We're bidding for the postal service's next four-year tender: a compact guided air cylinder for its parcel sorting halls. It stops, pushes and clamps trays beside the roller lanes. With plain cylinders the tooling twists and the fitters keep realigning it. Count on 3,000 a year. The tender scores price first, so I want the making cost under 60 euros. The depots' own workshops must also be able to reseal it with hand tools and standard seals.

Stroke is 50 mm, always level. At 6 bar it works against 110 N going out and 85 N coming back, at up to 500 mm/s, with 3 kg of tooling hung on the front. It has to stop itself at both ends, even if someone turns the supply up to 10 bar, and still move smoothly at 2 bar. The tooling may turn 0.2 degrees at most. The halls run from 0 to 60 °C with plenty of cardboard dust; the air is filtered. Guards and the dump valve are on the machine. There's room for 140 mm of length when retracted, 95 of width and 40 of thickness, and one person fits it overhead, so keep it under 1 kg.

It has to drop into what they already own. Brackets are drilled 28 across by 50 along, some for M5 bolts from the front and some for M6 from behind, with 3 mm dowels 28 apart. Older lanes bolt to the rear end, M5 on 51 x 24. Tooling is swapped often: M5 on 58 x 18, same dowels. Air fittings are G1/8 with studs up to 8 mm long, and a few lanes need M5 fittings on a narrow side instead. It must also take the 4 mm round-groove switches from their stores, with nothing sticking out.

The designer's answer:

Three loads matter. Along the stroke there is 110 N out and 85 N back at 6 bar. Across it hangs 3 kg, about 30 N, and that is worst with the tooling fully out. At each end 3 kg arrives at 500 mm/s, perhaps with 10 bar behind it.

**A bore between four bolts**

I want the piston working at about 60% of its push, so that friction, back pressure and acceleration have something to use. 110 / 0.6 is 183 N, which at 0.6 MPa needs 306 mm², or a 19.7 mm bore. A 20 mm bore gives 188 N. A 16 mm bore gives 121 N and leaves only 11 N spare. A 25 mm bore runs into the bracket pattern: the bolts sit 14 mm off the axis, and a 5.2 hole there would break into it.

The piston rod is 10 mm, which leaves 2.5 mm of steel round an M5 thread. The return push is then 0.6 × 236 mm² = 141 N, and 85 N is again 60% of that.

To stop the plate turning I put one guide rod on each side of the piston rod, all in one plane, which suits a 40 mm thickness. Two smaller pistons side by side would also resist turning, but they double the honed bores and the seals, and price is scored first. The guide pitch follows from what must fit between the axes: 10 of bore radius, 1.4 of wall, the 5.2 bolt hole, 1.9 of wall and 8.5 of bushing seat make 27 mm. So the guides are 54 apart, and 0.2 degrees of turn allows 0.094 mm of movement at each.

Plain bushes or balls? Fully out, the plate's outer face is 66 mm ahead of the body and 82 mm ahead of the front bearing's centre. With bearing centres 26 mm apart, 30 N becomes 125 N at the front pair and 95 N at the rear pair. Plain bushes at a friction of 0.15 would drag 33 N. At 2 bar the return push is only 47 N, which would leave 14 N for the seals and the motion. I use two sealed 10 x 17 x 26 ball bushings in line on each rod, which need hardened rods. Linear shafting is sold hardened, chromed and polished to h6, so I only cut, face and tap it. Bending is small: 15 N × 82 mm on a 10 mm rod is 13 MPa.

The guide rods are 115 long. At full stroke their ends still pass the rear bushings by 1.7 mm. The price is 23 mm of rod behind the body when retracted. On an older lane that is closed behind the body, the rods would strike the bracket. So four 25 mm pillars of 8 mm hexagon steel screw into the rear M5 threads, end 2 mm past the rods and offer the same M5 on 51 x 24. Their corners can stand 0.6 mm past the back face, so they are left off where a bracket lies there.

**One profile, and air round the guides**

The body is a 6063-T6 extrusion, sawn to 84 mm. The die gives the outline and the four undercut switch grooves, which would otherwise be milled on every piece; 250 m of profile a year pays for a die. A die casting needs a dearer tool, and its pores could open into the honed bore. The bore is honed to Ra 0.2 and the body clear anodised. The thinnest wall round it, at the bolt holes, sees 1 MPa × 10 / 1.4 = 7 MPa.

The G1/8 ports lie over one guide bore, clear of the switches and bolts. There the body is 18 mm from axis to face: 8.5 of bushing seat, 0.8 of wall and 8.7 of port. That is too shallow for full thread plus a tap's lead, so 5.5 mm of thread runs out into a 10.4 relief, and an 8 mm stud still seats on the face.

The rear port would best sit over the rear chamber's inlet, 75 mm from the front, but the rear M5 threads are in the way. It sits at 62, and a 2.5 mm drilling carries the air back. A 3 mm riser from each M5 side port passes through its face port, the front one to its inlet and the rear one to that drilling, so either set of fittings works once the other is plugged. Pressed balls and one plug close the drilled mouths; flush screws with sealant close the spare ports. At 500 mm/s the piston takes 157 cm³/s, which is 50 m/s through the 2 mm inlet.

**Stopping 3 kg**

The plate and rods weigh about 0.33 kg, so the blow is ½ × 3.33 × 0.5² = 0.42 J. Air cushions would need needles, more drillings and more length. I put a polyurethane ring, standing 2.6 mm proud, in each cover. I estimate that it gives 0.7 mm at 10 bar, still to be tested. It then absorbs 0.42 + 314 × 0.0007 = 0.64 J, with a peak near 2 × 0.64 / 0.0007 = 1.8 kN; I design for 2 kN.

That load leaves through a snap ring in a 22 mm groove behind a 21 mm mouth: 2,000 / 34 mm² = 59 MPa, before allowing for the ring's gap, against about 170 MPa yield. The M5 screws at the piston rod's ends are tightened to 3 N m, which I estimate at 3 kN of clamp at the plate and 2.2 kN at the piston bolt, whose countersunk head loses more to friction. At the stop the moving mass pulls on them with 2,000 − 314 N, or 1.7 kN, so the plate's screw should stay closed. The piston bolt isn't shown to: a quarter of scatter in tightening leaves it 1.65 kN, so its torque must be raised and proved before release. Where the pillars carry the body, each takes a quarter of that, 0.43 kN, and the hung tooling adds 30 N × 175 mm / 24 mm / 2 = 0.11 kN, against about 3 kN of clamp. That clamp puts 280 MPa in the stud's 3.7 mm neck, still to be checked with the twist against the bar's yield.

The front cover is aluminium, hard anodised so that the piston rod can run in it directly. The rear cover is free-cutting steel, nickel plated. Both take the same O-ring, bumper and snap ring. The piston is bare aluminium, so if it touches, it marks before the bore does. A ring magnet sits on a turned holder between rod and piston and is never clamped, because the hub is 0.2 longer.

The tool plate is mild steel, 70 x 28 x 10. Aluminium would save about 90 g, but the threads are used at every tooling change. The rod seats are 10.1 wide, so each rod finds its own line before its screw is tightened.

**Building and resealing**

Balls and plugs go in first, then the bushings and their rings, then the front cover. The piston group enters from the rear, rod first; the spanner flats end in a 30° ramp so that they don't cut the seal. Guide rods, plate and screws follow, then the rear cover and the pillars. Resealing is the reverse: ring pliers, hex keys, a seal tool, a fitting cone, a brass collet to hold the smooth guide rods and spanners of 8 and 9 mm, with bought nitrile seals. The 9 mm spanner must be under 3 mm thick, since the plate's seat hides 2 of the 5 mm of flats. No hose or switch cable has to flex, since they stay on the fixed body.

**Against the brief**

- 110 N out, 85 N back: met on piston force, 188 and 141 N over the whole stroke.
- 500 mm/s: to be tested. The spare 78 N out and 56 N back give 3.33 kg about 23 and 17 m/s² before friction and back pressure.
- 3 kg on the front: met for rod strength, 13 MPa against over 300 MPa yield, with its centre at the plate's outer face and on the piston rod's axis; bushing life to be worked out and tested once the buyer gives the centre's true reach.
- Stops at 10 bar: to be tested, as the bumper's give is an estimate; under 0.6 mm the blow passes 2 kN and the bumper must be softer. The model has no flow controls, so the machine's must hold 500 mm/s at 10 bar too.
- Smooth at 2 bar, and 0.2 degrees of turn: to be tested with real seals and bushing clearance.
- 0 to 60 °C and dust: to be tested. The bushings are sealed, but the piston rod has no separate wiper, which is the weak point here; the rod cover must gain one before release.
- Room: met, 125 x 83 x 35.7 retracted, with the pillars' corners outward and the port caps in. Air fittings stand out further, with only 5.4 mm left for them over the port face: the buyer must say whether the 40 includes them.
- Under 1 kg: met by estimate, 0.54 fixed, pillars included, plus 0.33 moving; I quote 0.9.
- Brackets, tooling, fittings: met on pitches and threads. The dowels' place, midway in each bolt pattern, is my assumption, to be confirmed. M5 bolts have only 0.1 mm all round in their 5.2 holes, so the old brackets' drilling is to be checked. The rear bolts match too: lanes that are open behind the guide rods can take the body itself, and closed ones take it on the four pillars, since the rods stand out 23 mm. The plate's face then stands 16 + 84 + 25 = 125 mm from the bracket, within the 140. Switches fit below the faces; sensing to be tested.
- Resealing with hand tools: met, if each depot keeps the seal tool, cone, collet and thin spanner.
- 60 euros: not costed, so not shown; it must be priced before we bid. The profile, the stock shafting and the shared end parts serve it; the pillars, drawn on every cylinder, add to the cost.

Three more weak spots remain. The front port has only 0.8 mm of metal over its bushing seat; as a clamped disc that is 0.75 × (4.4 / 0.8)² × 1 MPa = 23 MPa, against 170. The gap behind the plate closes to 6 mm, and on a closed lane the gap behind each guide rod closes to 2 mm, so the machine's guard is essential at both, which the buyer must confirm. And nothing holds position once the air is dumped: may a clamped tray then come loose?

design.py (build123d, millimetres) builds the pieces and their assembly, and ends with product, the parts list, where each made piece names the folder of its shop programs. Its other words: bodies: what moves as one, the first standing still; joins: how the copies of a body hold; joints: a tree, each at 0 in the pose drawn; flexible: thin and springy; stops: copies that meet at the end of a range; order: each copy with the way it comes from, and how far; show: about six seconds of the product at work; stands: false if it is held, hung or bolted down; mounted: what a wall, door or bench holds; carries: the load of its use; yearly: how many are made in a year; spec: the ratings, loads, sizes and flows of such a product; drives: what moves each axis; tools: tool points with their payload.

FILE: design.py
"""Compact guided pneumatic cylinder: bore 20, stroke 50, ball bushings.

X runs along the rods from the body's front face to its rear; the port face looks to -Y.
Round pieces are built about their own Z.
"""
from math import pi, radians, tan

from build123d import *


# ---- The axis
BORE = 20
STROKE = 50
HOME_GAP = 6  # plate to body, retracted
OUT = 8.5
ROD_D = 10  # chromed and polished bar as sold: h6 linear shafting for the guide rods, f8 for the piston rod
GUIDE_PITCH = 54
WORK_BAR, MAX_BAR = 6, 10

# ---- Body: the extruded section
BODY_L, BODY_W = 84, 83
FACE_Y, BACK_Y = -18, 16
CORNER_R, BLEND_R, LIP_R = 1, 1, 0.5
EDGE_BREAK = 0.3
BAND_W, BAND_DEPTH = 20.5, 1.5  # sunk band down the port face, with 45 degree ramps
BAND_Y = FACE_Y + BAND_DEPTH
SWITCH_D, SWITCH_MOUTH = 4.3, 3.5  # round groove for 4 mm cylinder switches
SWITCH_SINK, SWITCH_PITCH = 2.5, 8  # face to centre: a clamped switch stays under either face
SWITCH_YS = (BAND_Y + SWITCH_SINK, BACK_Y - SWITCH_SINK)
CHANNEL_Y, CHANNEL_FLOOR, CHANNEL_MOUTH, CHANNEL_DEPTH = 3, 7, 12.5, 3
FLUTE_R, FLUTE_DEPTH, FLUTE_PITCH = 3, 1.4, 41  # in the back face
GUIDE_HOLE = 13

# ---- Body: bores
LEAD_IN = 0.3
RING_LIP, RING_GROOVE_W, RING_T = 1.8, 1.1, 1
RING_DEPTH = RING_LIP + RING_GROOVE_W  # end face to what a snap ring holds
MOUTH_D, COVER_GROOVE_D = 21, 22  # DIN 472 groove for a 21 ring
STEP_LEAD, STEP_LEAD_ANGLE = (MOUTH_D - BORE) / 2, 30  # a cone from mouth to bore: eases the seals in and stops the cover
BUSHING_D, BUSHING_L, BUSHINGS_IN_LINE = 17, 26, 2  # KH1026-PP in a K7 seat
BUSHING_GRIP, BUSHING_END_D, BUSHING_END_SINK = 0.04, 14.5, 0.4  # its drawn cup stands over size until pressed in
BUSHING_GROOVE_D = 17.8  # DIN 472 groove for a 17 ring
BUSHING_X = RING_DEPTH + 0.4  # room for the bushings' length tolerance behind the ring
BUSHING_SEAT_L = BUSHING_X + BUSHINGS_IN_LINE * BUSHING_L

# ---- Threads: major diameter, pitch, tap drill
M5 = (5, 0.8, 4.2)
M6 = (6, 1, 5.2)  # its tap drill passes an M5 screw
G18 = (9.728, 0.907, 8.8)  # G1/8 pipe thread, ISO 228
M5_CLEAR, M5_CBORE = 5.5, 9.5
DRILL_POINT = 140
TAP_ROOM = 1.5  # drilled beyond a blind thread
THREAD_LEAD = 0.2

# ---- Body: mounting
MOUNT_X, MOUNT_ALONG, MOUNT_ACROSS = 19, 50, 28
MOUNT_CBORE_DEPTH = 5.4  # sinks an ISO 4762 M5 head
MOUNT_THREAD_L = 12  # M6 from the back face
REAR_HOLES_Y, REAR_HOLES_Z = 24, 51
REAR_THREAD_L = 13
DOWEL_D, DOWEL_PITCH = 3, 28  # H7 hole and slot for ISO 8734 pins
DOWEL_DEPTH, DOWEL_SLOT_L, DOWEL_SLOT_DEPTH = 6, 4, 3
DOWEL_PILOT, DOWEL_PILOT_DEPTH = 2.8, 6.6
DOWEL_X = MOUNT_X + MOUNT_ALONG / 2

# ---- Body: air ways
PORT_XS, PORT_Z = (11.5, 62), -24
PORT_DEPTH = 8.7  # G1/8 studs of ISO 16030 and ISO 1179, up to 8 long, seat on the face; 0.8 of wall stays over the bushing
PORT_THREAD_L = 5.5  # six full turns, cut right through into a relief, so that no stud meets a run-out
PORT_RELIEF_D, PORT_RELIEF_DEPTH = 10.4, 8.1  # also leads the air round the stud's tip to the riser
SIDE_PORT_THREAD_L = 8  # ISO 16030 M5 spare ports, whose 9 mm sealing face fits the flat of the lower side
AIR_Z = -8.3  # where the drillings meet
RISER_Y, RISER_D, RISER_PAST = -11, 3, 0.5  # from each side port up through its face port
GALLERY_D = 2.5  # from the rear face to the rear riser
GALLERY_Y, PLUG_D = -10.5, 3
PLUG_L, PLUG_GRIP = 4, 0.02  # the seat's anodic film adds 0.02 of grip
BALL_XS = (PORT_XS[0], 75)
BALL_D, BALL_SINK = 2.5, 0.05
BALL_SEAT_D, BALL_SEAT_DEPTH = 2.47, 2.05
FEED_D, FEED_END_Y = 2, -4  # from under each ball into the bore
SIDE_PLUG_L, SIDE_PLUG_SINK = 5, 0.2

# ---- Tool plate and rods
PLATE_L, PLATE_W, PLATE_T, PLATE_CHAMFER = 70, 28, 10, 0.6
TOOL_HOLES_L, TOOL_HOLES_W = 58, 18
ROD_SEAT_D = 10.1  # lets each rod find its bearing before its screw is tightened
ROD_SEAT_DEPTH, PLATE_CBORE_DEPTH = 2, 5.3
DOWEL_VENT_D = 2
GUIDE_ROD_L, GUIDE_CHAMFER = 115, 0.6
ROD_THREAD_L, ROD_CHAMFER = 13, 0.4  # the screws end short of the tap's lead
FLATS_AF, FLATS_L, FLATS_TURN = 9, 5, 30
FLATS_RAMP = 30  # their run-out passes the rod seal's lip unharmed
PLATE_SCREW_L, PISTON_BOLT_L = 12, 20

# ---- Rear pillars, for lanes that are closed behind the guide rods
PILLAR_AF, PILLAR_L = 8, 25  # the retracted rods stand 23 behind the body
PILLAR_STUD_L, PILLAR_RELIEF_D, PILLAR_RELIEF_L = 10, 3.7, 2

# ---- Covers and what they carry
PILOT_D, FLANGE_D, FLANGE_T = BORE - 0.1, MOUTH_D - 0.1, 1
ORING_ID, ORING_CORD = 17.5, 1.5
ORING_GROOVE_D, ORING_GROOVE_W = 17.6, 2
SMALL_CHAMFER = 0.3
HEAD_COVER_L, HEAD_ORING_AT = 4.6, 2.9  # from the outer face
ROD_COVER_L, ROD_ORING_AT = 7, 3.5
GLAND_D = ROD_D + 0.05  # the hard anodic film closes it by 0.025
BOSS_D, BOSS_L = 12, 2.4  # lengthens the rod's bearing through the snap ring
ROD_SEAL_D, ROD_SEAL_W, ROD_SEAL_GROOVE_W, ROD_SEAL_AT = 14, 2.8, 3, 1.3
BUMPER_OD, BUMPER_ID, BUMPER_PROUD = 18, 11.5, 2.6  # its pad lies on the cover's face, free to bulge
POCKET_D, POCKET_DEPTH = 15, 1.5  # takes the bumper's foot
BUMPER_H = POCKET_DEPTH + BUMPER_PROUD
BUMPER_DRAFT = 1
BEAD_D, BEAD_H = 15.8, 0.9  # snaps into the cover's undercut
BUMPER_SLOT_W, BUMPER_SLOT_DEPTH, BUMPER_SLOTS = 1.5, 0.6, 4  # let air under the piston

# ---- Snap rings: band width at the back and at the tips, lug, plier eye, degrees between the lugs
COVER_RING = dict(back_w=2.4, tip_w=1.3, lug_w=4.1, eye_d=2, gap=32)
BUSHING_RING = dict(back_w=2.1, tip_w=1.2, lug_w=3, eye_d=1.5, gap=26)
LUGS_TURN = 185  # the cover rings' lugs point nearly down

# ---- Piston group
PISTON_D, PISTON_L = BORE - 0.2, 5.2
SEAL_GROOVE_D, SEAL_GROOVE_W, SEAL_GROOVE_AT, SEAL_W = 14, 2.65, 1, 2.24
SEAL_LOBE = 1.7  # width of its running lip
SEAL_SQUEEZE = 0.2  # at each lip of the piston seal and the rod seal
HOLDER_D, HOLDER_FLANGE_L, HOLDER_SEAT_DEPTH = BORE - 0.4, 2, 1.5
HOLDER_SEAT_D = ROD_D + 0.02  # a slip fit on the f8 rod
MAGNET_OD, MAGNET_ID, MAGNET_L = 19, 13, 4
MAGNET_PLAY = 0.2  # the bolt clamps through the hub, never through the magnet
HUB_D, HUB_L = MAGNET_ID - MAGNET_PLAY, MAGNET_L + MAGNET_PLAY
SPIGOT_D, SPIGOT_L, SPIGOT_RECESS, SLIP = 9, 1, 1.1, 0.08
BOLT_HOLE, BOLT_HEAD_D = 5.3, 11.2  # countersink for ISO 10642 M5
GASKET_ID, GASKET_CORD = 5.5, 1
GASKET_POCKET_D, GASKET_POCKET_DEPTH = 7.5, 3.25  # a triangular gland: the ring seals on the smooth cone of the bolt's head
HOLDER_L = HOLDER_FLANGE_L + HUB_L

# ---- Dust caps and name plate
CAP_D, CAP_FLANGE_T, CAP_BORE, CAP_DEPTH = 12, 1.1, 7.4, 4.6
CAP_DISH_D, CAP_DISH_DEPTH = 9.7, 0.3
CAP_SHANK_D, CAP_SHANK_L = 9.1, 8.6  # grips the 8.8 crests of the G1/8 thread and the port's plain end
CAP_SKIRT_ID = 7.1  # cored out behind the floor
CAP_FLOOR_T, CAP_DRAFT, CAP_BLEND, CAP_LEAD = 1, 0.5, 0.3, 0.2
LABEL_L, LABEL_W, LABEL_T, LABEL_X, LABEL_Z = 29, 9.5, 0.4, 19, 30.5

AXIS_Z = BODY_W / 2
GUIDE_ZS = (GUIDE_PITCH / 2, -GUIDE_PITCH / 2)
ROD_ZS = (0, *GUIDE_ZS)
FRONT_STOP_X = RING_DEPTH + ROD_COVER_L + BUMPER_PROUD
REAR_STOP_X = BODY_L - RING_DEPTH - HEAD_COVER_L - BUMPER_PROUD
HOLDER_X = FRONT_STOP_X + STROKE - OUT
PISTON_X = HOLDER_X + HOLDER_L
PLATE_X = -HOME_GAP - OUT
ROD_X = PLATE_X - ROD_SEAT_DEPTH
PISTON_ROD_L = HOLDER_X + HOLDER_SEAT_DEPTH - ROD_X
assert abs(REAR_STOP_X - FRONT_STOP_X - HOLDER_L - PISTON_L - STROKE) < 1e-6

MOUNT_HOLES = [(MOUNT_X + k * MOUNT_ALONG, s * MOUNT_ACROSS / 2) for k in (0, 1) for s in (1, -1)]  # x, z
REAR_HOLES = [(s * REAR_HOLES_Y / 2, t * REAR_HOLES_Z / 2) for s in (1, -1) for t in (1, -1)]  # y, z
TOOL_HOLES = [(s * TOOL_HOLES_L / 2, t * TOOL_HOLES_W / 2) for s in (1, -1) for t in (1, -1)]
RISER_L = AXIS_Z + AIR_Z + RISER_PAST
GALLERY_L = BODY_L - PORT_XS[1]
FRONT, REAR, FACE, BACK, BELOW = (-1, 0, 0), (1, 0, 0), (0, -1, 0), (0, 1, 0), (0, 0, -1)
UP, DOWN = (0, 0, 1), (0, 0, -1)
ON_BASE = (Align.CENTER, Align.CENTER, Align.MIN)


def point_length(d):
    """Length of a drill's point."""
    return d / 2 / tan(radians(DRILL_POINT / 2))


def half_section(points):
    """A closed outline of (diameter, z) beside the Z axis, to be revolved."""
    with BuildSketch(Plane.XZ, mode=Mode.PRIVATE) as sketch:
        with BuildLine():
            Polyline(*[(d / 2, z) for d, z in points], close=True)
        make_face()
    return sketch.sketch


def stepped_hole(steps, lead=0.0, pointed=False):
    """A hole from z = 0 down through steps of (diameter, depth), with a chamfered mouth and a drill's point."""
    outline, top = [(0, 0)], lead
    if lead:
        outline.append((steps[0][0] + 2 * lead, 0))
    for d, depth in steps:
        outline += [(d, -top), (d, -depth)]
        top = depth
    outline.append((0, -top - pointed * point_length(steps[-1][0])))
    with BuildPart(mode=Mode.PRIVATE) as hole:
        revolve(half_section(outline), Axis.Z)
    return hole.part


def tapped_hole(thread, length):
    """A blind thread with its tap drill."""
    return stepped_hole([(thread[0], length), (thread[2], length + TAP_ROOM)], THREAD_LEAD, pointed=True)


def mouths(points, outward):
    """Places on a face for holes that run in against outward."""
    return [Plane(origin=point, z_dir=outward).location for point in points]


def body_section():
    """The outside of the extrusion; its x and y are the body's Y and Z."""
    with BuildSketch(mode=Mode.PRIVATE) as section:
        with Locations(((FACE_Y + BACK_Y) / 2, 0)):
            RectangleRounded(BACK_Y - FACE_Y, BODY_W, CORNER_R)
        ramp = BAND_W / 2 + BAND_DEPTH
        Polygon((FACE_Y, -ramp), (BAND_Y, -BAND_W / 2), (BAND_Y, BAND_W / 2), (FACE_Y, ramp), align=None, mode=Mode.SUBTRACT)
        for side in (1, -1):
            top, floor = side * BODY_W / 2, side * (BODY_W / 2 - CHANNEL_DEPTH)
            corners = [(CHANNEL_Y - CHANNEL_MOUTH / 2, top), (CHANNEL_Y - CHANNEL_FLOOR / 2, floor),
                       (CHANNEL_Y + CHANNEL_FLOOR / 2, floor), (CHANNEL_Y + CHANNEL_MOUTH / 2, top)]
            Polygon(*corners[::side], align=None, mode=Mode.SUBTRACT)
        with Locations(*[(BACK_Y - FLUTE_DEPTH + FLUTE_R, side * FLUTE_PITCH / 2) for side in (1, -1)]):
            Circle(FLUTE_R, mode=Mode.SUBTRACT)
        fillet(section.vertices().filter_by(lambda v: abs(v.Y) < BODY_W / 2 - 2 * CORNER_R or abs(v.X - CHANNEL_Y) < CHANNEL_MOUTH), BLEND_R)
        with Locations(*[(y, 0) for y in SWITCH_YS]), GridLocations(0, SWITCH_PITCH, 1, 2):
            Circle(SWITCH_D / 2, mode=Mode.SUBTRACT)
        with Locations((BAND_Y, 0), (BACK_Y, 0)), GridLocations(0, SWITCH_PITCH, 1, 2):
            Rectangle(2 * SWITCH_SINK, SWITCH_MOUTH, mode=Mode.SUBTRACT)
        fillet(section.vertices().filter_by(lambda v: abs(v.Y) < SWITCH_PITCH and not SWITCH_YS[0] < v.X < SWITCH_YS[1]), LIP_R)
    return section.sketch


def make_body():
    """Extruded barrel with the honed cylinder bore, two guide bores, ports and drilled air ways."""
    lead_l = STEP_LEAD / tan(radians(STEP_LEAD_ANGLE))
    step = RING_DEPTH + FLANGE_T
    mouth = [(MOUTH_D + 2 * LEAD_IN, 0), (MOUTH_D, LEAD_IN), (MOUTH_D, RING_LIP), (COVER_GROOVE_D, RING_LIP),
             (COVER_GROOVE_D, RING_DEPTH), (MOUTH_D, RING_DEPTH), (MOUTH_D, step), (BORE, step + lead_l)]
    with BuildPart(mode=Mode.PRIVATE) as barrel:
        revolve(half_section([(0, 0), *mouth, *[(d, BODY_L - z) for d, z in mouth[::-1]], (0, BODY_L)]), Axis.Z)
    guide = stepped_hole([(BUSHING_D, RING_LIP), (BUSHING_GROOVE_D, RING_DEPTH), (BUSHING_D, BUSHING_SEAT_L), (GUIDE_HOLE, BODY_L)], LEAD_IN)
    thickness = BACK_Y - FACE_Y
    with BuildPart() as body:
        extrude(Plane.YZ * body_section(), BODY_L, dir=REAR)
        ends = body.faces().sort_by(Axis.X)
        chamfer(ends[0].edges() + ends[-1].edges(), EDGE_BREAK)
        # Cylinder bore and bushing seats
        with Locations(*mouths([(0, 0, 0)], REAR)):
            add(barrel.part, mode=Mode.SUBTRACT)
        with Locations(*mouths([(0, 0, z) for z in GUIDE_ZS], FRONT)):
            add(guide, mode=Mode.SUBTRACT)
        with Locations(*mouths([(BODY_L, 0, z) for z in GUIDE_ZS], REAR)):
            add(stepped_hole([(GUIDE_HOLE, RING_LIP)], LEAD_IN), mode=Mode.SUBTRACT)
        # Mounting: M5 screws from the port face, M6 from the back, M5 from the rear
        with Locations(*mouths([(x, FACE_Y, z) for x, z in MOUNT_HOLES], FACE)):
            add(stepped_hole([(M5_CBORE, MOUNT_CBORE_DEPTH), (M6[2], thickness)], THREAD_LEAD), mode=Mode.SUBTRACT)
        with Locations(*mouths([(x, BACK_Y, z) for x, z in MOUNT_HOLES], BACK)):
            add(stepped_hole([(M6[0], MOUNT_THREAD_L)], THREAD_LEAD), mode=Mode.SUBTRACT)
        with Locations(*mouths([(BODY_L, y, z) for y, z in REAR_HOLES], REAR)):
            add(tapped_hole(M5, REAR_THREAD_L), mode=Mode.SUBTRACT)
        # Dowel hole and slot in the back face
        with Locations(*mouths([(DOWEL_X, BACK_Y, -DOWEL_PITCH / 2)], BACK)):
            add(stepped_hole([(DOWEL_D, DOWEL_DEPTH), (DOWEL_PILOT, DOWEL_PILOT_DEPTH)], THREAD_LEAD, pointed=True), mode=Mode.SUBTRACT)
        with BuildSketch(Plane.XZ.offset(-BACK_Y)):
            with Locations((DOWEL_X, DOWEL_PITCH / 2)):
                SlotOverall(DOWEL_SLOT_L, DOWEL_D, rotation=90)
        extrude(amount=DOWEL_SLOT_DEPTH, mode=Mode.SUBTRACT)
        # G1/8 ports in the face, each with a thread relief
        with Locations(*mouths([(x, FACE_Y, PORT_Z) for x in PORT_XS], FACE)):
            add(stepped_hole([(G18[0], PORT_THREAD_L), (PORT_RELIEF_D, PORT_RELIEF_DEPTH), (G18[2], PORT_DEPTH)], THREAD_LEAD), mode=Mode.SUBTRACT)
        # M5 spare ports with the risers that join them to the face ports
        with Locations(*mouths([(x, RISER_Y, -AXIS_Z) for x in PORT_XS], BELOW)):
            add(tapped_hole(M5, SIDE_PORT_THREAD_L), mode=Mode.SUBTRACT)
            add(stepped_hole([(RISER_D, RISER_L)], pointed=True), mode=Mode.SUBTRACT)
        # Gallery to the rear chamber, shut by a plug, and the two feed holes, shut by balls
        with Locations(*mouths([(BODY_L, GALLERY_Y, AIR_Z)], REAR)):
            add(stepped_hole([(PLUG_D, PLUG_L), (GALLERY_D, GALLERY_L)], THREAD_LEAD, pointed=True), mode=Mode.SUBTRACT)
        with Locations(*mouths([(x, BAND_Y, AIR_Z) for x in BALL_XS], FACE)):
            add(stepped_hole([(BALL_SEAT_D, BALL_SEAT_DEPTH), (FEED_D, FEED_END_Y - BAND_Y)], THREAD_LEAD, pointed=True), mode=Mode.SUBTRACT)
    return body.part


def make_tool_plate():
    """Steel plate that ties the three rods; z = 0 is its inner face, and x runs across the rods."""
    with BuildPart() as plate:
        with BuildSketch() as outline:
            Rectangle(PLATE_L, PLATE_W)
            chamfer(outline.vertices(), PLATE_CHAMFER)
        extrude(amount=PLATE_T)
        faces = plate.faces().sort_by(Axis.Z)
        chamfer(faces[0].edges() + faces[-1].edges(), PLATE_CHAMFER)
        # Seats for the rods
        with Locations(*mouths([(x, 0, 0) for x in ROD_ZS], DOWN)):
            add(stepped_hole([(ROD_SEAT_D, ROD_SEAT_DEPTH), (M5_CLEAR, PLATE_T)], LEAD_IN), mode=Mode.SUBTRACT)
        # Counterbores for the rod screws
        with Locations(*[(x, 0, PLATE_T) for x in ROD_ZS]):
            add(stepped_hole([(M5_CBORE, PLATE_CBORE_DEPTH)], THREAD_LEAD), mode=Mode.SUBTRACT)
        # M5 tooling threads, chamfered at both ends
        for z, outward in ((0, DOWN), (PLATE_T, UP)):
            with Locations(*mouths([(x, y, z) for x, y in TOOL_HOLES], outward)):
                add(stepped_hole([(M5[0], PLATE_T)], THREAD_LEAD), mode=Mode.SUBTRACT)
        # Vented dowel hole
        with Locations((-DOWEL_PITCH / 2, 0, PLATE_T)):
            add(stepped_hole([(DOWEL_D, DOWEL_DEPTH), (DOWEL_PILOT, DOWEL_PILOT_DEPTH)], THREAD_LEAD, pointed=True), mode=Mode.SUBTRACT)
            Hole(DOWEL_VENT_D / 2)
        # Dowel slot
        with BuildSketch(Plane.XY.offset(PLATE_T)):
            with Locations((DOWEL_PITCH / 2, 0)):
                SlotOverall(DOWEL_SLOT_L, DOWEL_D)
        extrude(amount=-DOWEL_SLOT_DEPTH, mode=Mode.SUBTRACT)
    return plate.part


def make_guide_rod():
    """A length of hardened, chromed h6 shafting; z = 0 is the end in the plate."""
    with BuildPart() as rod:
        Cylinder(ROD_D / 2, GUIDE_ROD_L, align=ON_BASE)
        chamfer(rod.edges().sort_by(Axis.Z)[0], ROD_CHAMFER)
        chamfer(rod.edges().sort_by(Axis.Z)[-1], GUIDE_CHAMFER)
        with Locations(*mouths([(0, 0, 0)], DOWN)):
            add(tapped_hole(M5, ROD_THREAD_L), mode=Mode.SUBTRACT)
    return rod.part


def make_piston_rod():
    """A length of hard-chromed f8 stainless bar, tapped at both ends; the spanner flats lie at z = 0."""
    with BuildPart() as rod:
        Cylinder(ROD_D / 2, PISTON_ROD_L, align=ON_BASE)
        chamfer(rod.edges().filter_by(GeomType.CIRCLE), ROD_CHAMFER)
        with Locations(*mouths([(0, 0, 0)], DOWN), *mouths([(0, 0, PISTON_ROD_L)], UP)):
            add(tapped_hole(M5, ROD_THREAD_L), mode=Mode.SUBTRACT)
        ramp_end = FLATS_L + (ROD_D - FLATS_AF) / 2 / tan(radians(FLATS_RAMP))
        with BuildSketch(Plane.XZ):
            Polygon((FLATS_AF / 2, 0), (ROD_D / 2, 0), (ROD_D / 2, ramp_end), (FLATS_AF / 2, FLATS_L), align=None)
            mirror(about=Plane.YZ)
        extrude(amount=ROD_D / 2, both=True, mode=Mode.SUBTRACT)
    return rod.part


def cover_outline(length, oring_at):
    """Flange, pilot, O-ring groove and bumper pocket of a cover, from its outer face at z = 0 inward."""
    c, floor = SMALL_CHAMFER, length - POCKET_DEPTH
    near, far = oring_at - ORING_GROOVE_W / 2, oring_at + ORING_GROOVE_W / 2
    return [(FLANGE_D - 2 * c, 0), (FLANGE_D, c), (FLANGE_D, FLANGE_T), (PILOT_D, FLANGE_T),
            (PILOT_D, near), (ORING_GROOVE_D, near), (ORING_GROOVE_D, far), (PILOT_D, far),
            (PILOT_D, length - c), (PILOT_D - 2 * c, length),
            (POCKET_D + 2 * c, length), (POCKET_D, length - c), (POCKET_D, floor + BEAD_H), (BEAD_D, floor + BEAD_H), (BEAD_D, floor)]


def make_head_cover():
    """Steel plug that shuts the rear of the bore."""
    outline = cover_outline(HEAD_COVER_L, HEAD_ORING_AT)
    with BuildPart() as cover:
        revolve(half_section([(0, 0), *outline, (0, outline[-1][1])]), Axis.Z)
    return cover.part


def make_rod_cover():
    """Hard-anodised gland: guides the piston rod and carries its seal"""
    outline, c = cover_outline(ROD_COVER_L, ROD_ORING_AT), SMALL_CHAMFER
    floor, seal_end = outline[-1][1], ROD_SEAL_AT + ROD_SEAL_GROOVE_W
    gland = [(GLAND_D + 2 * c, floor), (GLAND_D, floor - c), (GLAND_D, seal_end), (ROD_SEAL_D, seal_end), (ROD_SEAL_D, ROD_SEAL_AT),
             (GLAND_D, ROD_SEAL_AT), (GLAND_D, -BOSS_L), (BOSS_D - 2 * c, -BOSS_L), (BOSS_D, c - BOSS_L), (BOSS_D, 0)]
    with BuildPart() as cover:
        revolve(half_section(outline + gland), Axis.Z)
    return cover.part


def make_bumper():
    """End stop of 95 Shore A polyurethane: a beaded foot, and a pad with air slots in its crown"""
    slope = 2 * tan(radians(BUMPER_DRAFT))
    with BuildPart() as bumper:
        revolve(half_section([
            (BUMPER_ID + slope * BUMPER_H, 0), (BEAD_D - 2 * SMALL_CHAMFER, 0), (BEAD_D, SMALL_CHAMFER), (BEAD_D, BEAD_H), (POCKET_D, BEAD_H),
            (POCKET_D, POCKET_DEPTH), (BUMPER_OD, POCKET_DEPTH), (BUMPER_OD - slope * BUMPER_PROUD, BUMPER_H), (BUMPER_ID, BUMPER_H)]), Axis.Z)
        chamfer(bumper.edges().group_by(Axis.Z)[-1], SMALL_CHAMFER)
        with BuildSketch(Plane.XY.offset(BUMPER_H)):
            with PolarLocations(BUMPER_OD / 2, BUMPER_SLOTS, start_angle=45):
                Rectangle(BUMPER_OD / 2, BUMPER_SLOT_W)
        extrude(amount=-BUMPER_SLOT_DEPTH, mode=Mode.SUBTRACT)
    return bumper.part


def make_magnet_holder():
    """Seats on the rod's end, carries the magnet and centres the piston"""
    c, hub, spigot, end = SMALL_CHAMFER, HUB_D, SPIGOT_D - SLIP, HOLDER_L + SPIGOT_L
    with BuildPart() as holder:
        revolve(half_section([
            (HOLDER_SEAT_D + 2 * c, 0), (HOLDER_D - 2 * c, 0), (HOLDER_D, c), (HOLDER_D, HOLDER_FLANGE_L), (hub, HOLDER_FLANGE_L),
            (hub, HOLDER_L - c), (hub - 2 * c, HOLDER_L), (spigot, HOLDER_L), (spigot, end - c), (spigot - 2 * c, end),
            (BOLT_HOLE, end), (BOLT_HOLE, HOLDER_SEAT_DEPTH), (HOLDER_SEAT_D, HOLDER_SEAT_DEPTH), (HOLDER_SEAT_D, c)]), Axis.Z)
    return holder.part


def make_piston():
    """Carries the seal; the countersunk bolt and its gasket enter from the rear, at the top of z"""
    c, groove_end, pocket = SMALL_CHAMFER, SEAL_GROOVE_AT + SEAL_GROOVE_W, PISTON_L - GASKET_POCKET_DEPTH
    with BuildPart() as piston:
        revolve(half_section([
            (SPIGOT_D + 2 * c, 0), (PISTON_D - 2 * c, 0), (PISTON_D, c), (PISTON_D, SEAL_GROOVE_AT), (SEAL_GROOVE_D, SEAL_GROOVE_AT),
            (SEAL_GROOVE_D, groove_end), (PISTON_D, groove_end), (PISTON_D, PISTON_L - c), (PISTON_D - 2 * c, PISTON_L), (BOLT_HEAD_D, PISTON_L),
            (GASKET_POCKET_D, PISTON_L - (BOLT_HEAD_D - GASKET_POCKET_D) / 2), (GASKET_POCKET_D, pocket), (BOLT_HOLE, pocket),
            (BOLT_HOLE, SPIGOT_RECESS), (SPIGOT_D, SPIGOT_RECESS), (SPIGOT_D, c)]), Axis.Z)
    return piston.part


def make_rear_pillar():
    """Carries a rear M5 thread past the guide rods' ends; z = 0 is its seat on the body, with the stud below."""
    d, end = M5[0], -PILLAR_STUD_L
    with BuildPart() as pillar:
        revolve(half_section([
            (0, end), (d - 1, end), (d, end + 0.5), (d, -PILLAR_RELIEF_L),
            (PILLAR_RELIEF_D, -PILLAR_RELIEF_L), (PILLAR_RELIEF_D, 0), (0, 0)]), Axis.Z)
        with BuildSketch():
            RegularPolygon(PILLAR_AF / 2, 6, major_radius=False)
        extrude(amount=PILLAR_L)
        chamfer(pillar.edges().group_by(Axis.Z)[-1], SMALL_CHAMFER)
        with Locations((0, 0, PILLAR_L)):
            add(tapped_hole(M5, REAR_THREAD_L), mode=Mode.SUBTRACT)
    return pillar.part


def make_passage_plug():
    """Pressed flush into the mouth of the gallery; z = 0 is its outer end."""
    with BuildPart() as plug:
        Cylinder((PLUG_D + PLUG_GRIP) / 2, PLUG_L, align=ON_BASE)
        chamfer(plug.edges().sort_by(Axis.Z)[-1], SMALL_CHAMFER)
    return plug.part


def make_port_cap():
    """Push-in dust cap for a G1/8 port; z = 0 lies on the port face."""
    slope, floor = 2 * tan(radians(CAP_DRAFT)), CAP_FLANGE_T - CAP_DEPTH
    dish, under, tip, c = CAP_FLANGE_T - CAP_DISH_DEPTH, floor - CAP_FLOOR_T, -CAP_SHANK_L, CAP_LEAD
    tip_d = CAP_SHANK_D + slope * (tip + c)
    with BuildPart() as cap:
        revolve(half_section([
            (0, under), (CAP_SKIRT_ID, under), (CAP_SKIRT_ID + slope * (under - tip), tip), (tip_d - 2 * c, tip), (tip_d, tip + c),
            (CAP_SHANK_D, 0), (CAP_D, 0), (CAP_D - slope * CAP_FLANGE_T, CAP_FLANGE_T),
            (CAP_DISH_D, CAP_FLANGE_T), (CAP_DISH_D - CAP_DISH_DEPTH, dish), (CAP_BORE, dish),
            (CAP_BORE - slope * (dish - floor), floor), (0, floor)]), Axis.Z)
        rims = cap.edges().filter_by(GeomType.CIRCLE)
        fillet([rim for rim in rims if rim.radius < (CAP_D + CAP_SHANK_D) / 4 and any(abs(rim.center().Z - z) < 1e-6 for z in (under, floor, 0, dish))], CAP_BLEND)
    return cap.part


def make_name_plate():
    """Blank self-adhesive oval."""
    with BuildPart() as label:
        with BuildSketch():
            SlotOverall(LABEL_L, LABEL_W)
        extrude(amount=LABEL_T)
    return label.part


# ---- Bought parts, to their catalogue sizes

def make_ball_bushing():
    """KH1026-PP drawn-cup linear ball bushing, with a lip seal sunk in each end."""
    with BuildPart() as bushing:
        Cylinder((BUSHING_D + BUSHING_GRIP) / 2, BUSHING_L, align=ON_BASE)
        chamfer(bushing.edges().filter_by(GeomType.CIRCLE), LEAD_IN)
        with Locations(*mouths([(0, 0, 0)], DOWN), *mouths([(0, 0, BUSHING_L)], UP)):
            add(stepped_hole([(BUSHING_END_D, BUSHING_END_SINK), (ROD_D, BUSHING_L)]), mode=Mode.SUBTRACT)
    return bushing.part


def snap_ring(groove_d, back_w, tip_w, lug_w, eye_d, gap):
    """An internal retaining ring as it lies in its groove, with its lugs toward +X."""
    r = groove_d / 2
    lug_angle = gap / 2 + 180 / pi * lug_w / 2 / (r - lug_w / 2)
    with BuildPart() as ring:
        with BuildSketch():
            Circle(r)
            with Locations(((back_w - tip_w) / 2, 0)):
                Circle(r - (back_w + tip_w) / 2, mode=Mode.SUBTRACT)
            Polygon((0, 0), (r, -r * tan(radians(lug_angle))), (r, r * tan(radians(lug_angle))), align=None, mode=Mode.SUBTRACT)
            with PolarLocations(r - lug_w / 2 - 0.05, 2, -lug_angle, 4 * lug_angle):
                Circle(lug_w / 2)
                Circle(eye_d / 2, mode=Mode.SUBTRACT)
        extrude(amount=RING_T)
    return ring.part


def make_cover_ring():
    """DIN 472 21 x 1."""
    return snap_ring(COVER_GROOVE_D, **COVER_RING)


def make_bushing_ring():
    """17 x 1 ring with low lugs, which clear the guide rod"""
    return snap_ring(BUSHING_GROOVE_D, **BUSHING_RING)


def make_piston_seal():
    """Double-acting seal with a narrower running lip, 20 x 14 x 2.24, at its free size"""
    inner, outer, lobe = SEAL_GROOVE_D / 2 - SEAL_SQUEEZE, BORE / 2 + SEAL_SQUEEZE, SEAL_LOBE
    with BuildPart() as seal:
        with BuildSketch(Plane.XZ):
            with Locations((inner + lobe / 2, 0)):
                RectangleRounded(lobe, SEAL_W, 0.7)
            with Locations(((inner + outer + lobe / 2) / 2, 0)):
                SlotOverall(outer - inner - lobe / 2, lobe)
        revolve(axis=Axis.Z)
    return seal.part


def make_rod_seal():
    """U-cup, 10 x 14 x 2.8, at its free size; its lips look to +Z"""
    inner, outer, lip, mid = ROD_D - 2 * SEAL_SQUEEZE, ROD_SEAL_D + 2 * SEAL_SQUEEZE, ROD_SEAL_W - 0.5, (ROD_D + ROD_SEAL_D) / 2
    with BuildPart() as seal:
        revolve(half_section([
            (ROD_D + 0.2, 0), (ROD_SEAL_D - 0.2, 0), (outer, lip), (ROD_SEAL_D - 0.3, ROD_SEAL_W), (mid + 0.8, ROD_SEAL_W),
            (mid, ROD_SEAL_W / 2), (mid - 0.8, ROD_SEAL_W), (ROD_D + 0.3, ROD_SEAL_W), (inner, lip)]), Axis.Z)
    return seal.part


def o_ring(bore, cord):
    with BuildPart() as ring:
        Torus((bore + cord) / 2, cord / 2)
    return ring.part


def make_cover_o_ring():
    return o_ring(ORING_ID, ORING_CORD)


def make_piston_gasket():
    return o_ring(GASKET_ID, GASKET_CORD)


def make_ring_magnet():
    with BuildPart() as magnet:
        Cylinder(MAGNET_OD / 2, MAGNET_L, align=ON_BASE)
        Hole(MAGNET_ID / 2)
    return magnet.part


def make_passage_ball():
    with BuildPart() as ball:
        Sphere(BALL_D / 2)
    return ball.part


def socket_part(outline, top, key, depth):
    """A turned outline with a hexagon socket in its face at z = top."""
    with BuildPart() as part:
        revolve(half_section(outline), Axis.Z)
        with BuildSketch(Plane.XY.offset(top)):
            RegularPolygon(key / 2, 6, major_radius=False)
        extrude(amount=-depth, mode=Mode.SUBTRACT)
    return part.part


def make_plate_screw():
    """ISO 4762 M5."""
    d, end = M5[0], -PLATE_SCREW_L
    return socket_part([(0, end), (3.8, end), (d, end + 0.6), (d, 0), (8.5, 0), (8.5, 4.5), (7.7, 5), (0, 5)], 5, 4, 2.75)


def make_piston_bolt():
    """ISO 10642 M5."""
    d, end = M5[0], -PISTON_BOLT_L
    return socket_part([(0, end), (4, end), (d, end + 0.5), (d, (d - BOLT_HEAD_D) / 2), (BOLT_HEAD_D, 0), (0, 0)], 0, 3, 2.2)


def make_side_plug():
    """ISO 4026 M5, set flush with thread sealant."""
    d, end = M5[0], -SIDE_PLUG_L
    return socket_part([(0, end), (3.5, end), (d, end + 0.75), (d, -0.4), (d - 0.8, 0), (0, 0)], 0, 2.5, 2)


def on_axis(x, z=0, toward=REAR, turn=0):
    """A place on one of the rods' axes: the piece's Z points toward the front or the rear, its X up, then turned."""
    return Plane(origin=(x, 0, AXIS_Z + z), x_dir=UP, z_dir=toward).location * Rot(0, 0, turn)


def on_body(x, y, z, outward):
    """A place on the body, with the piece's Z along outward and its X along the body."""
    return Plane(origin=(x, y, AXIS_Z + z), x_dir=REAR, z_dir=outward).location


if __name__ == "__main__":
    guide_rod, bushing, bushing_ring, cover_ring = make_guide_rod(), make_ball_bushing(), make_bushing_ring(), make_cover_ring()
    bumper, cover_o_ring, plate_screw = make_bumper(), make_cover_o_ring(), make_plate_screw()
    ball, side_plug, port_cap = make_passage_ball(), make_side_plug(), make_port_cap()
    rear_pillar = make_rear_pillar()
    head_x, piston_end = BODY_L - RING_DEPTH, PISTON_X + PISTON_L
    assembly = Compound(children=[
        Location((0, 0, AXIS_Z)) * make_body(),  # Body-1
        *[on_body(x, BAND_Y + BALL_SINK + BALL_D / 2, AIR_Z, FACE) * ball for x in BALL_XS],  # Passage ball
        Location((0, GALLERY_Y, 0)) * on_axis(BODY_L, AIR_Z, FRONT) * make_passage_plug(),  # Passage plug-1
        *[on_body(x, RISER_Y, SIDE_PLUG_SINK - AXIS_Z, BELOW) * side_plug for x in PORT_XS],  # Side plug
        *[on_body(x, FACE_Y, PORT_Z, FACE) * port_cap for x in PORT_XS],  # Port cap
        on_body(LABEL_X, FACE_Y, LABEL_Z, FACE) * make_name_plate(),  # Name plate-1
        *[on_axis(BUSHING_X + k * BUSHING_L, z) * bushing for z in GUIDE_ZS for k in range(BUSHINGS_IN_LINE)],  # Ball bushing
        *[on_axis(RING_DEPTH, z, FRONT) * bushing_ring for z in GUIDE_ZS],  # Bushing ring
        on_axis(RING_DEPTH) * make_rod_cover(),  # Rod cover-1
        on_axis(RING_DEPTH + ROD_SEAL_AT) * make_rod_seal(),  # Rod seal-1
        on_axis(RING_DEPTH + ROD_ORING_AT) * cover_o_ring,  # Cover O-ring-1
        on_axis(FRONT_STOP_X - BUMPER_H) * bumper,  # Bumper-1
        on_axis(RING_DEPTH, 0, FRONT, LUGS_TURN) * cover_ring,  # Cover ring-1
        on_axis(head_x, 0, FRONT) * make_head_cover(),  # Head cover-1
        on_axis(head_x - HEAD_ORING_AT) * cover_o_ring,  # Cover O-ring-2
        on_axis(REAR_STOP_X + BUMPER_H, 0, FRONT) * bumper,  # Bumper-2
        on_axis(head_x, 0, REAR, LUGS_TURN) * cover_ring,  # Cover ring-2
        *[Location((0, y, 0)) * on_axis(BODY_L, z) * rear_pillar for y, z in REAR_HOLES],  # Rear pillar
        on_axis(ROD_X, 0, REAR, FLATS_TURN) * make_piston_rod(),  # Piston rod-1
        on_axis(HOLDER_X) * make_magnet_holder(),  # Magnet holder-1
        on_axis(HOLDER_X + HOLDER_FLANGE_L) * make_ring_magnet(),  # Ring magnet-1
        on_axis(PISTON_X) * make_piston(),  # Piston-1
        on_axis(PISTON_X + SEAL_GROOVE_AT + SEAL_GROOVE_W / 2) * make_piston_seal(),  # Piston seal-1
        on_axis(piston_end - GASKET_POCKET_DEPTH + GASKET_CORD / 2) * make_piston_gasket(),  # Piston gasket-1
        on_axis(piston_end) * make_piston_bolt(),  # Piston bolt-1
        on_axis(PLATE_X, 0, FRONT) * make_tool_plate(),  # Tool plate-1
        *[on_axis(ROD_X, z) * guide_rod for z in GUIDE_ZS],  # Guide rod
        *[on_axis(PLATE_X - PLATE_T + PLATE_CBORE_DEPTH, z, FRONT) * plate_screw for z in ROD_ZS],  # Plate screw
    ])

PISTON_AREA = pi / 4 * BORE ** 2
INLET_Z = AXIS_Z + PORT_Z + (PORT_RELIEF_D + RISER_D) / 2  # where a riser leaves its port, beside the dust cap

product = {
    "name": "Compact guided pneumatic cylinder, bore 20, stroke 50",
    "yearly": 3000,
    "pieces": {
        "Body": {"folder": "body", "material": "aluminium 6063-T6", "finish": "anodised aluminium"},
        "Tool plate": {"folder": "tool_plate", "material": "mild steel S235", "finish": "nickel"},
        "Guide rod": {"folder": "guide_rod", "material": "hardened shaft steel", "finish": "chrome"},
        "Piston rod": {"folder": "piston_rod", "material": "stainless steel 303", "finish": "chrome"},
        "Rod cover": {"folder": "rod_cover", "material": "aluminium 6061-T6", "finish": "anodised aluminium"},
        "Head cover": {"folder": "head_cover", "material": "free-cutting steel 11SMnPb30", "finish": "nickel"},
        "Rear pillar": {"folder": "rear_pillar", "material": "free-cutting steel 11SMnPb30", "finish": "nickel"},
        "Piston": {"folder": "piston", "material": "aluminium 6061-T6", "finish": "aluminium"},
        "Magnet holder": {"folder": "magnet_holder", "material": "aluminium 6061-T6", "finish": "aluminium"},
        "Passage plug": {"folder": "passage_plug", "material": "aluminium 6061-T6", "finish": "aluminium"},
        "Bumper": {"folder": "bumper", "material": "TPU", "finish": "black rubber"},
        "Port cap": {"folder": "port_cap", "material": "LDPE", "finish": "#9b978d plastic"},
        "Name plate": {"folder": "name_plate", "material": "PC", "finish": "white plastic"},
        "Ball bushing": {"bought": "linear ball bushing KH1026-PP, 10 x 17 x 26, sealed at both ends and greased", "material": "bearing steel 100Cr6", "finish": "steel", "grams": 14.5},
        "Bushing ring": {"bought": "internal circlip 17 x 1, low lugs", "material": "spring steel", "finish": "blackened steel", "flexible": True},
        "Cover ring": {"bought": "internal circlip DIN 472 21 x 1", "material": "spring steel", "finish": "blackened steel", "flexible": True},
        "Piston seal": {"bought": "pneumatic piston seal 20 x 14 x 2.24, NBR", "material": "rubber NBR", "finish": "black rubber"},
        "Rod seal": {"bought": "U-cup rod seal 10 x 14 x 2.8, NBR", "material": "rubber NBR", "finish": "black rubber"},
        "Cover O-ring": {"bought": f"ORING {ORING_ID}x{ORING_CORD}", "material": "rubber NBR"},
        "Piston gasket": {"bought": f"ORING {GASKET_ID}x{GASKET_CORD}", "material": "rubber NBR"},
        "Ring magnet": {"bought": "bonded ferrite ring magnet 19 x 13 x 4, axially magnetised", "material": "ferrite", "finish": "dark grey plastic", "grams": 2.2},
        "Passage ball": {"bought": f"BALL {BALL_D}", "material": "stainless steel 304", "finish": "chrome"},
        "Plate screw": {"bought": f"ISO4762 M5x{PLATE_SCREW_L}"},
        "Piston bolt": {"bought": f"ISO10642 M5x{PISTON_BOLT_L}"},
        "Side plug": {"bought": f"ISO4026 M5x{SIDE_PLUG_L}", "finish": "zinc steel"},
    },
    "bodies": {
        "frame": ["Body-1"],
        "slide": ["Tool plate-1", "Guide rod-1", "Guide rod-2", "Piston rod-1", "Magnet holder-1", "Ring magnet-1", "Piston-1",
                  "Piston seal-1", "Piston gasket-1", "Piston bolt-1", "Plate screw-1", "Plate screw-2", "Plate screw-3"],
    },
    "joins": [
        *[[f"Passage ball-{k}", "Body-1", "press"] for k in (1, 2)],
        ["Passage plug-1", "Body-1", "press"],
        *[[f"Ball bushing-{k}", "Body-1", "press"] for k in (1, 2, 3, 4)],
        *[[f"Port cap-{k}", "Body-1", "press"] for k in (1, 2)],  # pushed in by thumb for shipping, and pulled out before the fittings go in
        ["Name plate-1", "Body-1", "glue"],
        *[[f"Side plug-{k}", "Body-1", "glue"] for k in (1, 2)],  # anaerobic thread sealant
        *[[f"Rear pillar-{k}", "Body-1", "glue"] for k in (1, 2, 3, 4)],  # medium-strength thread locker, so that a lane's bolt comes out alone
        # Medium-strength thread locker on the four screws that take the blows at the ends of the stroke
        ["Piston bolt-1", "Piston rod-1", "glue"],
        ["Plate screw-1", "Piston rod-1", "glue"],
        *[[f"Plate screw-{k + 1}", f"Guide rod-{k}", "glue"] for k in (1, 2)],
        *[[f"{ring} ring-{k}", "Body-1", "snap"] for ring in ("Cover", "Bushing") for k in (1, 2)],
        ["Bumper-1", "Rod cover-1", "snap"],
        ["Bumper-2", "Head cover-1", "snap"],
    ],
    "joints": [{"name": "stroke", "type": "slide", "on": "frame", "moves": "slide", "at": [0, 0, AXIS_Z], "axis": FRONT, "range": [-OUT, STROKE - OUT]}],
    "stops": [{"joint": "stroke", "at": -OUT, "between": ["Piston-1", "Bumper-2"]},
              {"joint": "stroke", "at": STROKE - OUT, "between": ["Magnet holder-1", "Bumper-1"]}],
    # Air is the only supply: 2 to 10 bar from a 5/2 valve on the machine; no switch, cable or board is fitted.
    # Rear port, riser, gallery, feed hole, rear chamber: out, 188 N at 6 bar.
    # Front port, riser, feed hole, rod chamber: back, 141 N at 6 bar.
    # The gap behind the plate closes to 6, and on a closed lane the gap behind each guide rod to 2: the machine must guard both, and its dump valve is the stop.
    # Rated and peak are the push at 6 and 10 bar; the pull is three quarters of each
    "drives": [{"joint": "stroke", "by": ["Body-1", "Piston-1"], "rated": round(PISTON_AREA * WORK_BAR / 10),
                "peak": round(PISTON_AREA * MAX_BAR / 10), "speed": 500, "brake": False}],
    "tools": [{"on": "Tool plate-1", "at": [PLATE_X - PLATE_T, 0, AXIS_Z], "payload_kg": 3}],  # carried across the rods; along them it works against 110 N
    "order": [
        {"put": ["Body-1"]},
        {"put": ["Passage ball-1", "Passage ball-2"], "from": FACE, "travel": 10},
        {"put": ["Passage plug-1"], "from": REAR, "travel": 10},  # wetted with anaerobic sealant, as the balls are
        {"put": ["Side plug-1", "Side plug-2"], "from": BELOW, "travel": 10},
        {"put": ["Ball bushing-2", "Ball bushing-4"], "from": FRONT, "travel": 60},
        {"put": ["Ball bushing-1", "Ball bushing-3"], "from": FRONT, "travel": 35},
        {"put": ["Bushing ring-1", "Bushing ring-2"], "from": FRONT, "travel": 10},
        {"group": "gland", "steps": [
            {"put": ["Rod cover-1"]},
            {"put": ["Rod seal-1"], "from": REAR, "travel": 12},  # greased, and folded in with a seal tool
            {"put": ["Cover O-ring-1"], "from": REAR, "travel": 10},
            {"put": ["Bumper-1"], "from": REAR, "travel": 10}]},
        {"put": ["@gland"], "from": FRONT, "travel": 20},
        {"put": ["Cover ring-1"], "from": FRONT, "travel": 10},
        {"group": "piston", "steps": [
            {"put": ["Piston rod-1"]},
            {"put": ["Magnet holder-1"], "from": REAR, "travel": 10},
            {"put": ["Ring magnet-1"], "from": REAR, "travel": 10},
            {"put": ["Piston-1"], "from": REAR, "travel": 10},
            {"put": ["Piston seal-1"], "from": REAR, "travel": 10},  # greased, and pushed on over a fitting cone
            {"put": ["Piston gasket-1"], "from": REAR, "travel": 10},
            {"put": ["Piston bolt-1"], "from": REAR, "travel": 25}]},  # 3 N m, against a spanner on the rod's flats
        {"put": ["@piston"], "from": REAR, "travel": 105},  # 2 g of lithium soap grease on bore, rod and seals
        {"put": ["Guide rod-1"], "from": FRONT, "travel": 105},  # greased; its own bushings hold each rod in line for the plate
        {"put": ["Guide rod-2"], "from": FRONT, "travel": 105},
        {"put": ["Tool plate-1"], "from": FRONT, "travel": 10},
        {"put": ["Plate screw-2", "Plate screw-3"], "from": FRONT, "travel": 20},  # 3 N m, with the plate pushed home and the rod's rear end held in a brass collet
        {"put": ["Plate screw-1"], "from": FRONT, "travel": 20},  # 3 N m, against a key in the piston bolt through the open rear
        {"group": "head", "steps": [
            {"put": ["Head cover-1"]},
            {"put": ["Cover O-ring-2"], "from": FRONT, "travel": 10},
            {"put": ["Bumper-2"], "from": FRONT, "travel": 10}]},
        {"put": ["@head"], "from": REAR, "travel": 15},
        {"put": ["Cover ring-2"], "from": REAR, "travel": 10},
        {"put": ["Rear pillar-1", "Rear pillar-2", "Rear pillar-3", "Rear pillar-4"], "from": REAR, "travel": 15},  # 3 N m, with the plate drawn out so that the spanner clears the rods
        {"put": ["Port cap-1", "Port cap-2"], "from": FACE, "travel": 10},
        {"put": ["Name plate-1"], "from": FACE, "travel": 10},
    ],
    "show": [
        {"move": {"stroke": -OUT}, "seconds": 0.6},
        {"move": {"stroke": STROKE - OUT}, "seconds": 1.3},
        {"move": {"stroke": -OUT}, "seconds": 1.3},
        {"move": {"stroke": STROKE - OUT}, "seconds": 0.8},
        {"move": {"stroke": -OUT}, "seconds": 0.8},
        {"move": {"stroke": 0}, "seconds": 0.8},
    ],
    "carries": [{"on": ["Tool plate-1"], "newtons": 30}],
    "stands": False,
    "mounted": ["Body-1"],
    "spec": {
        "grams": 900,
        "size": [BODY_L + PILLAR_L - PLATE_X + PLATE_T, BACK_Y - FACE_Y + CAP_FLANGE_T, BODY_W],  # as drawn, 8.5 out; 125 long when retracted
        "mates": [["Body-1", "G1/8"], ["Body-1", "M6"], ["Body-1", "M5"], ["Rear pillar-1", "M5"], ["Tool plate-1", "M5"]],
        "loads": [{"in": "Body-1", "bar": MAX_BAR},
                  {"on": "Tool plate-1", "newtons": round(PISTON_AREA * MAX_BAR / 10), "way": REAR, "at": [PLATE_X - PLATE_T, 0, AXIS_Z]}],
        "work": [{"drive": "stroke", "by": "fluid", "out": "stroke", "travel": STROKE, "newtons": 110, "rated": round(PISTON_AREA * WORK_BAR / 10)}],
        "flows": [
            {"of": "air", "bar": MAX_BAR, "in": [PORT_XS[0], RISER_Y, INLET_Z], "out": [FRONT_STOP_X + 5, 0, AXIS_Z + 7.5], "bore": 1.5},
            {"of": "air", "bar": MAX_BAR, "in": [PORT_XS[1], RISER_Y, INLET_Z], "out": [REAR_STOP_X - 3, 0, AXIS_Z], "bore": 1.5}],
    },
}
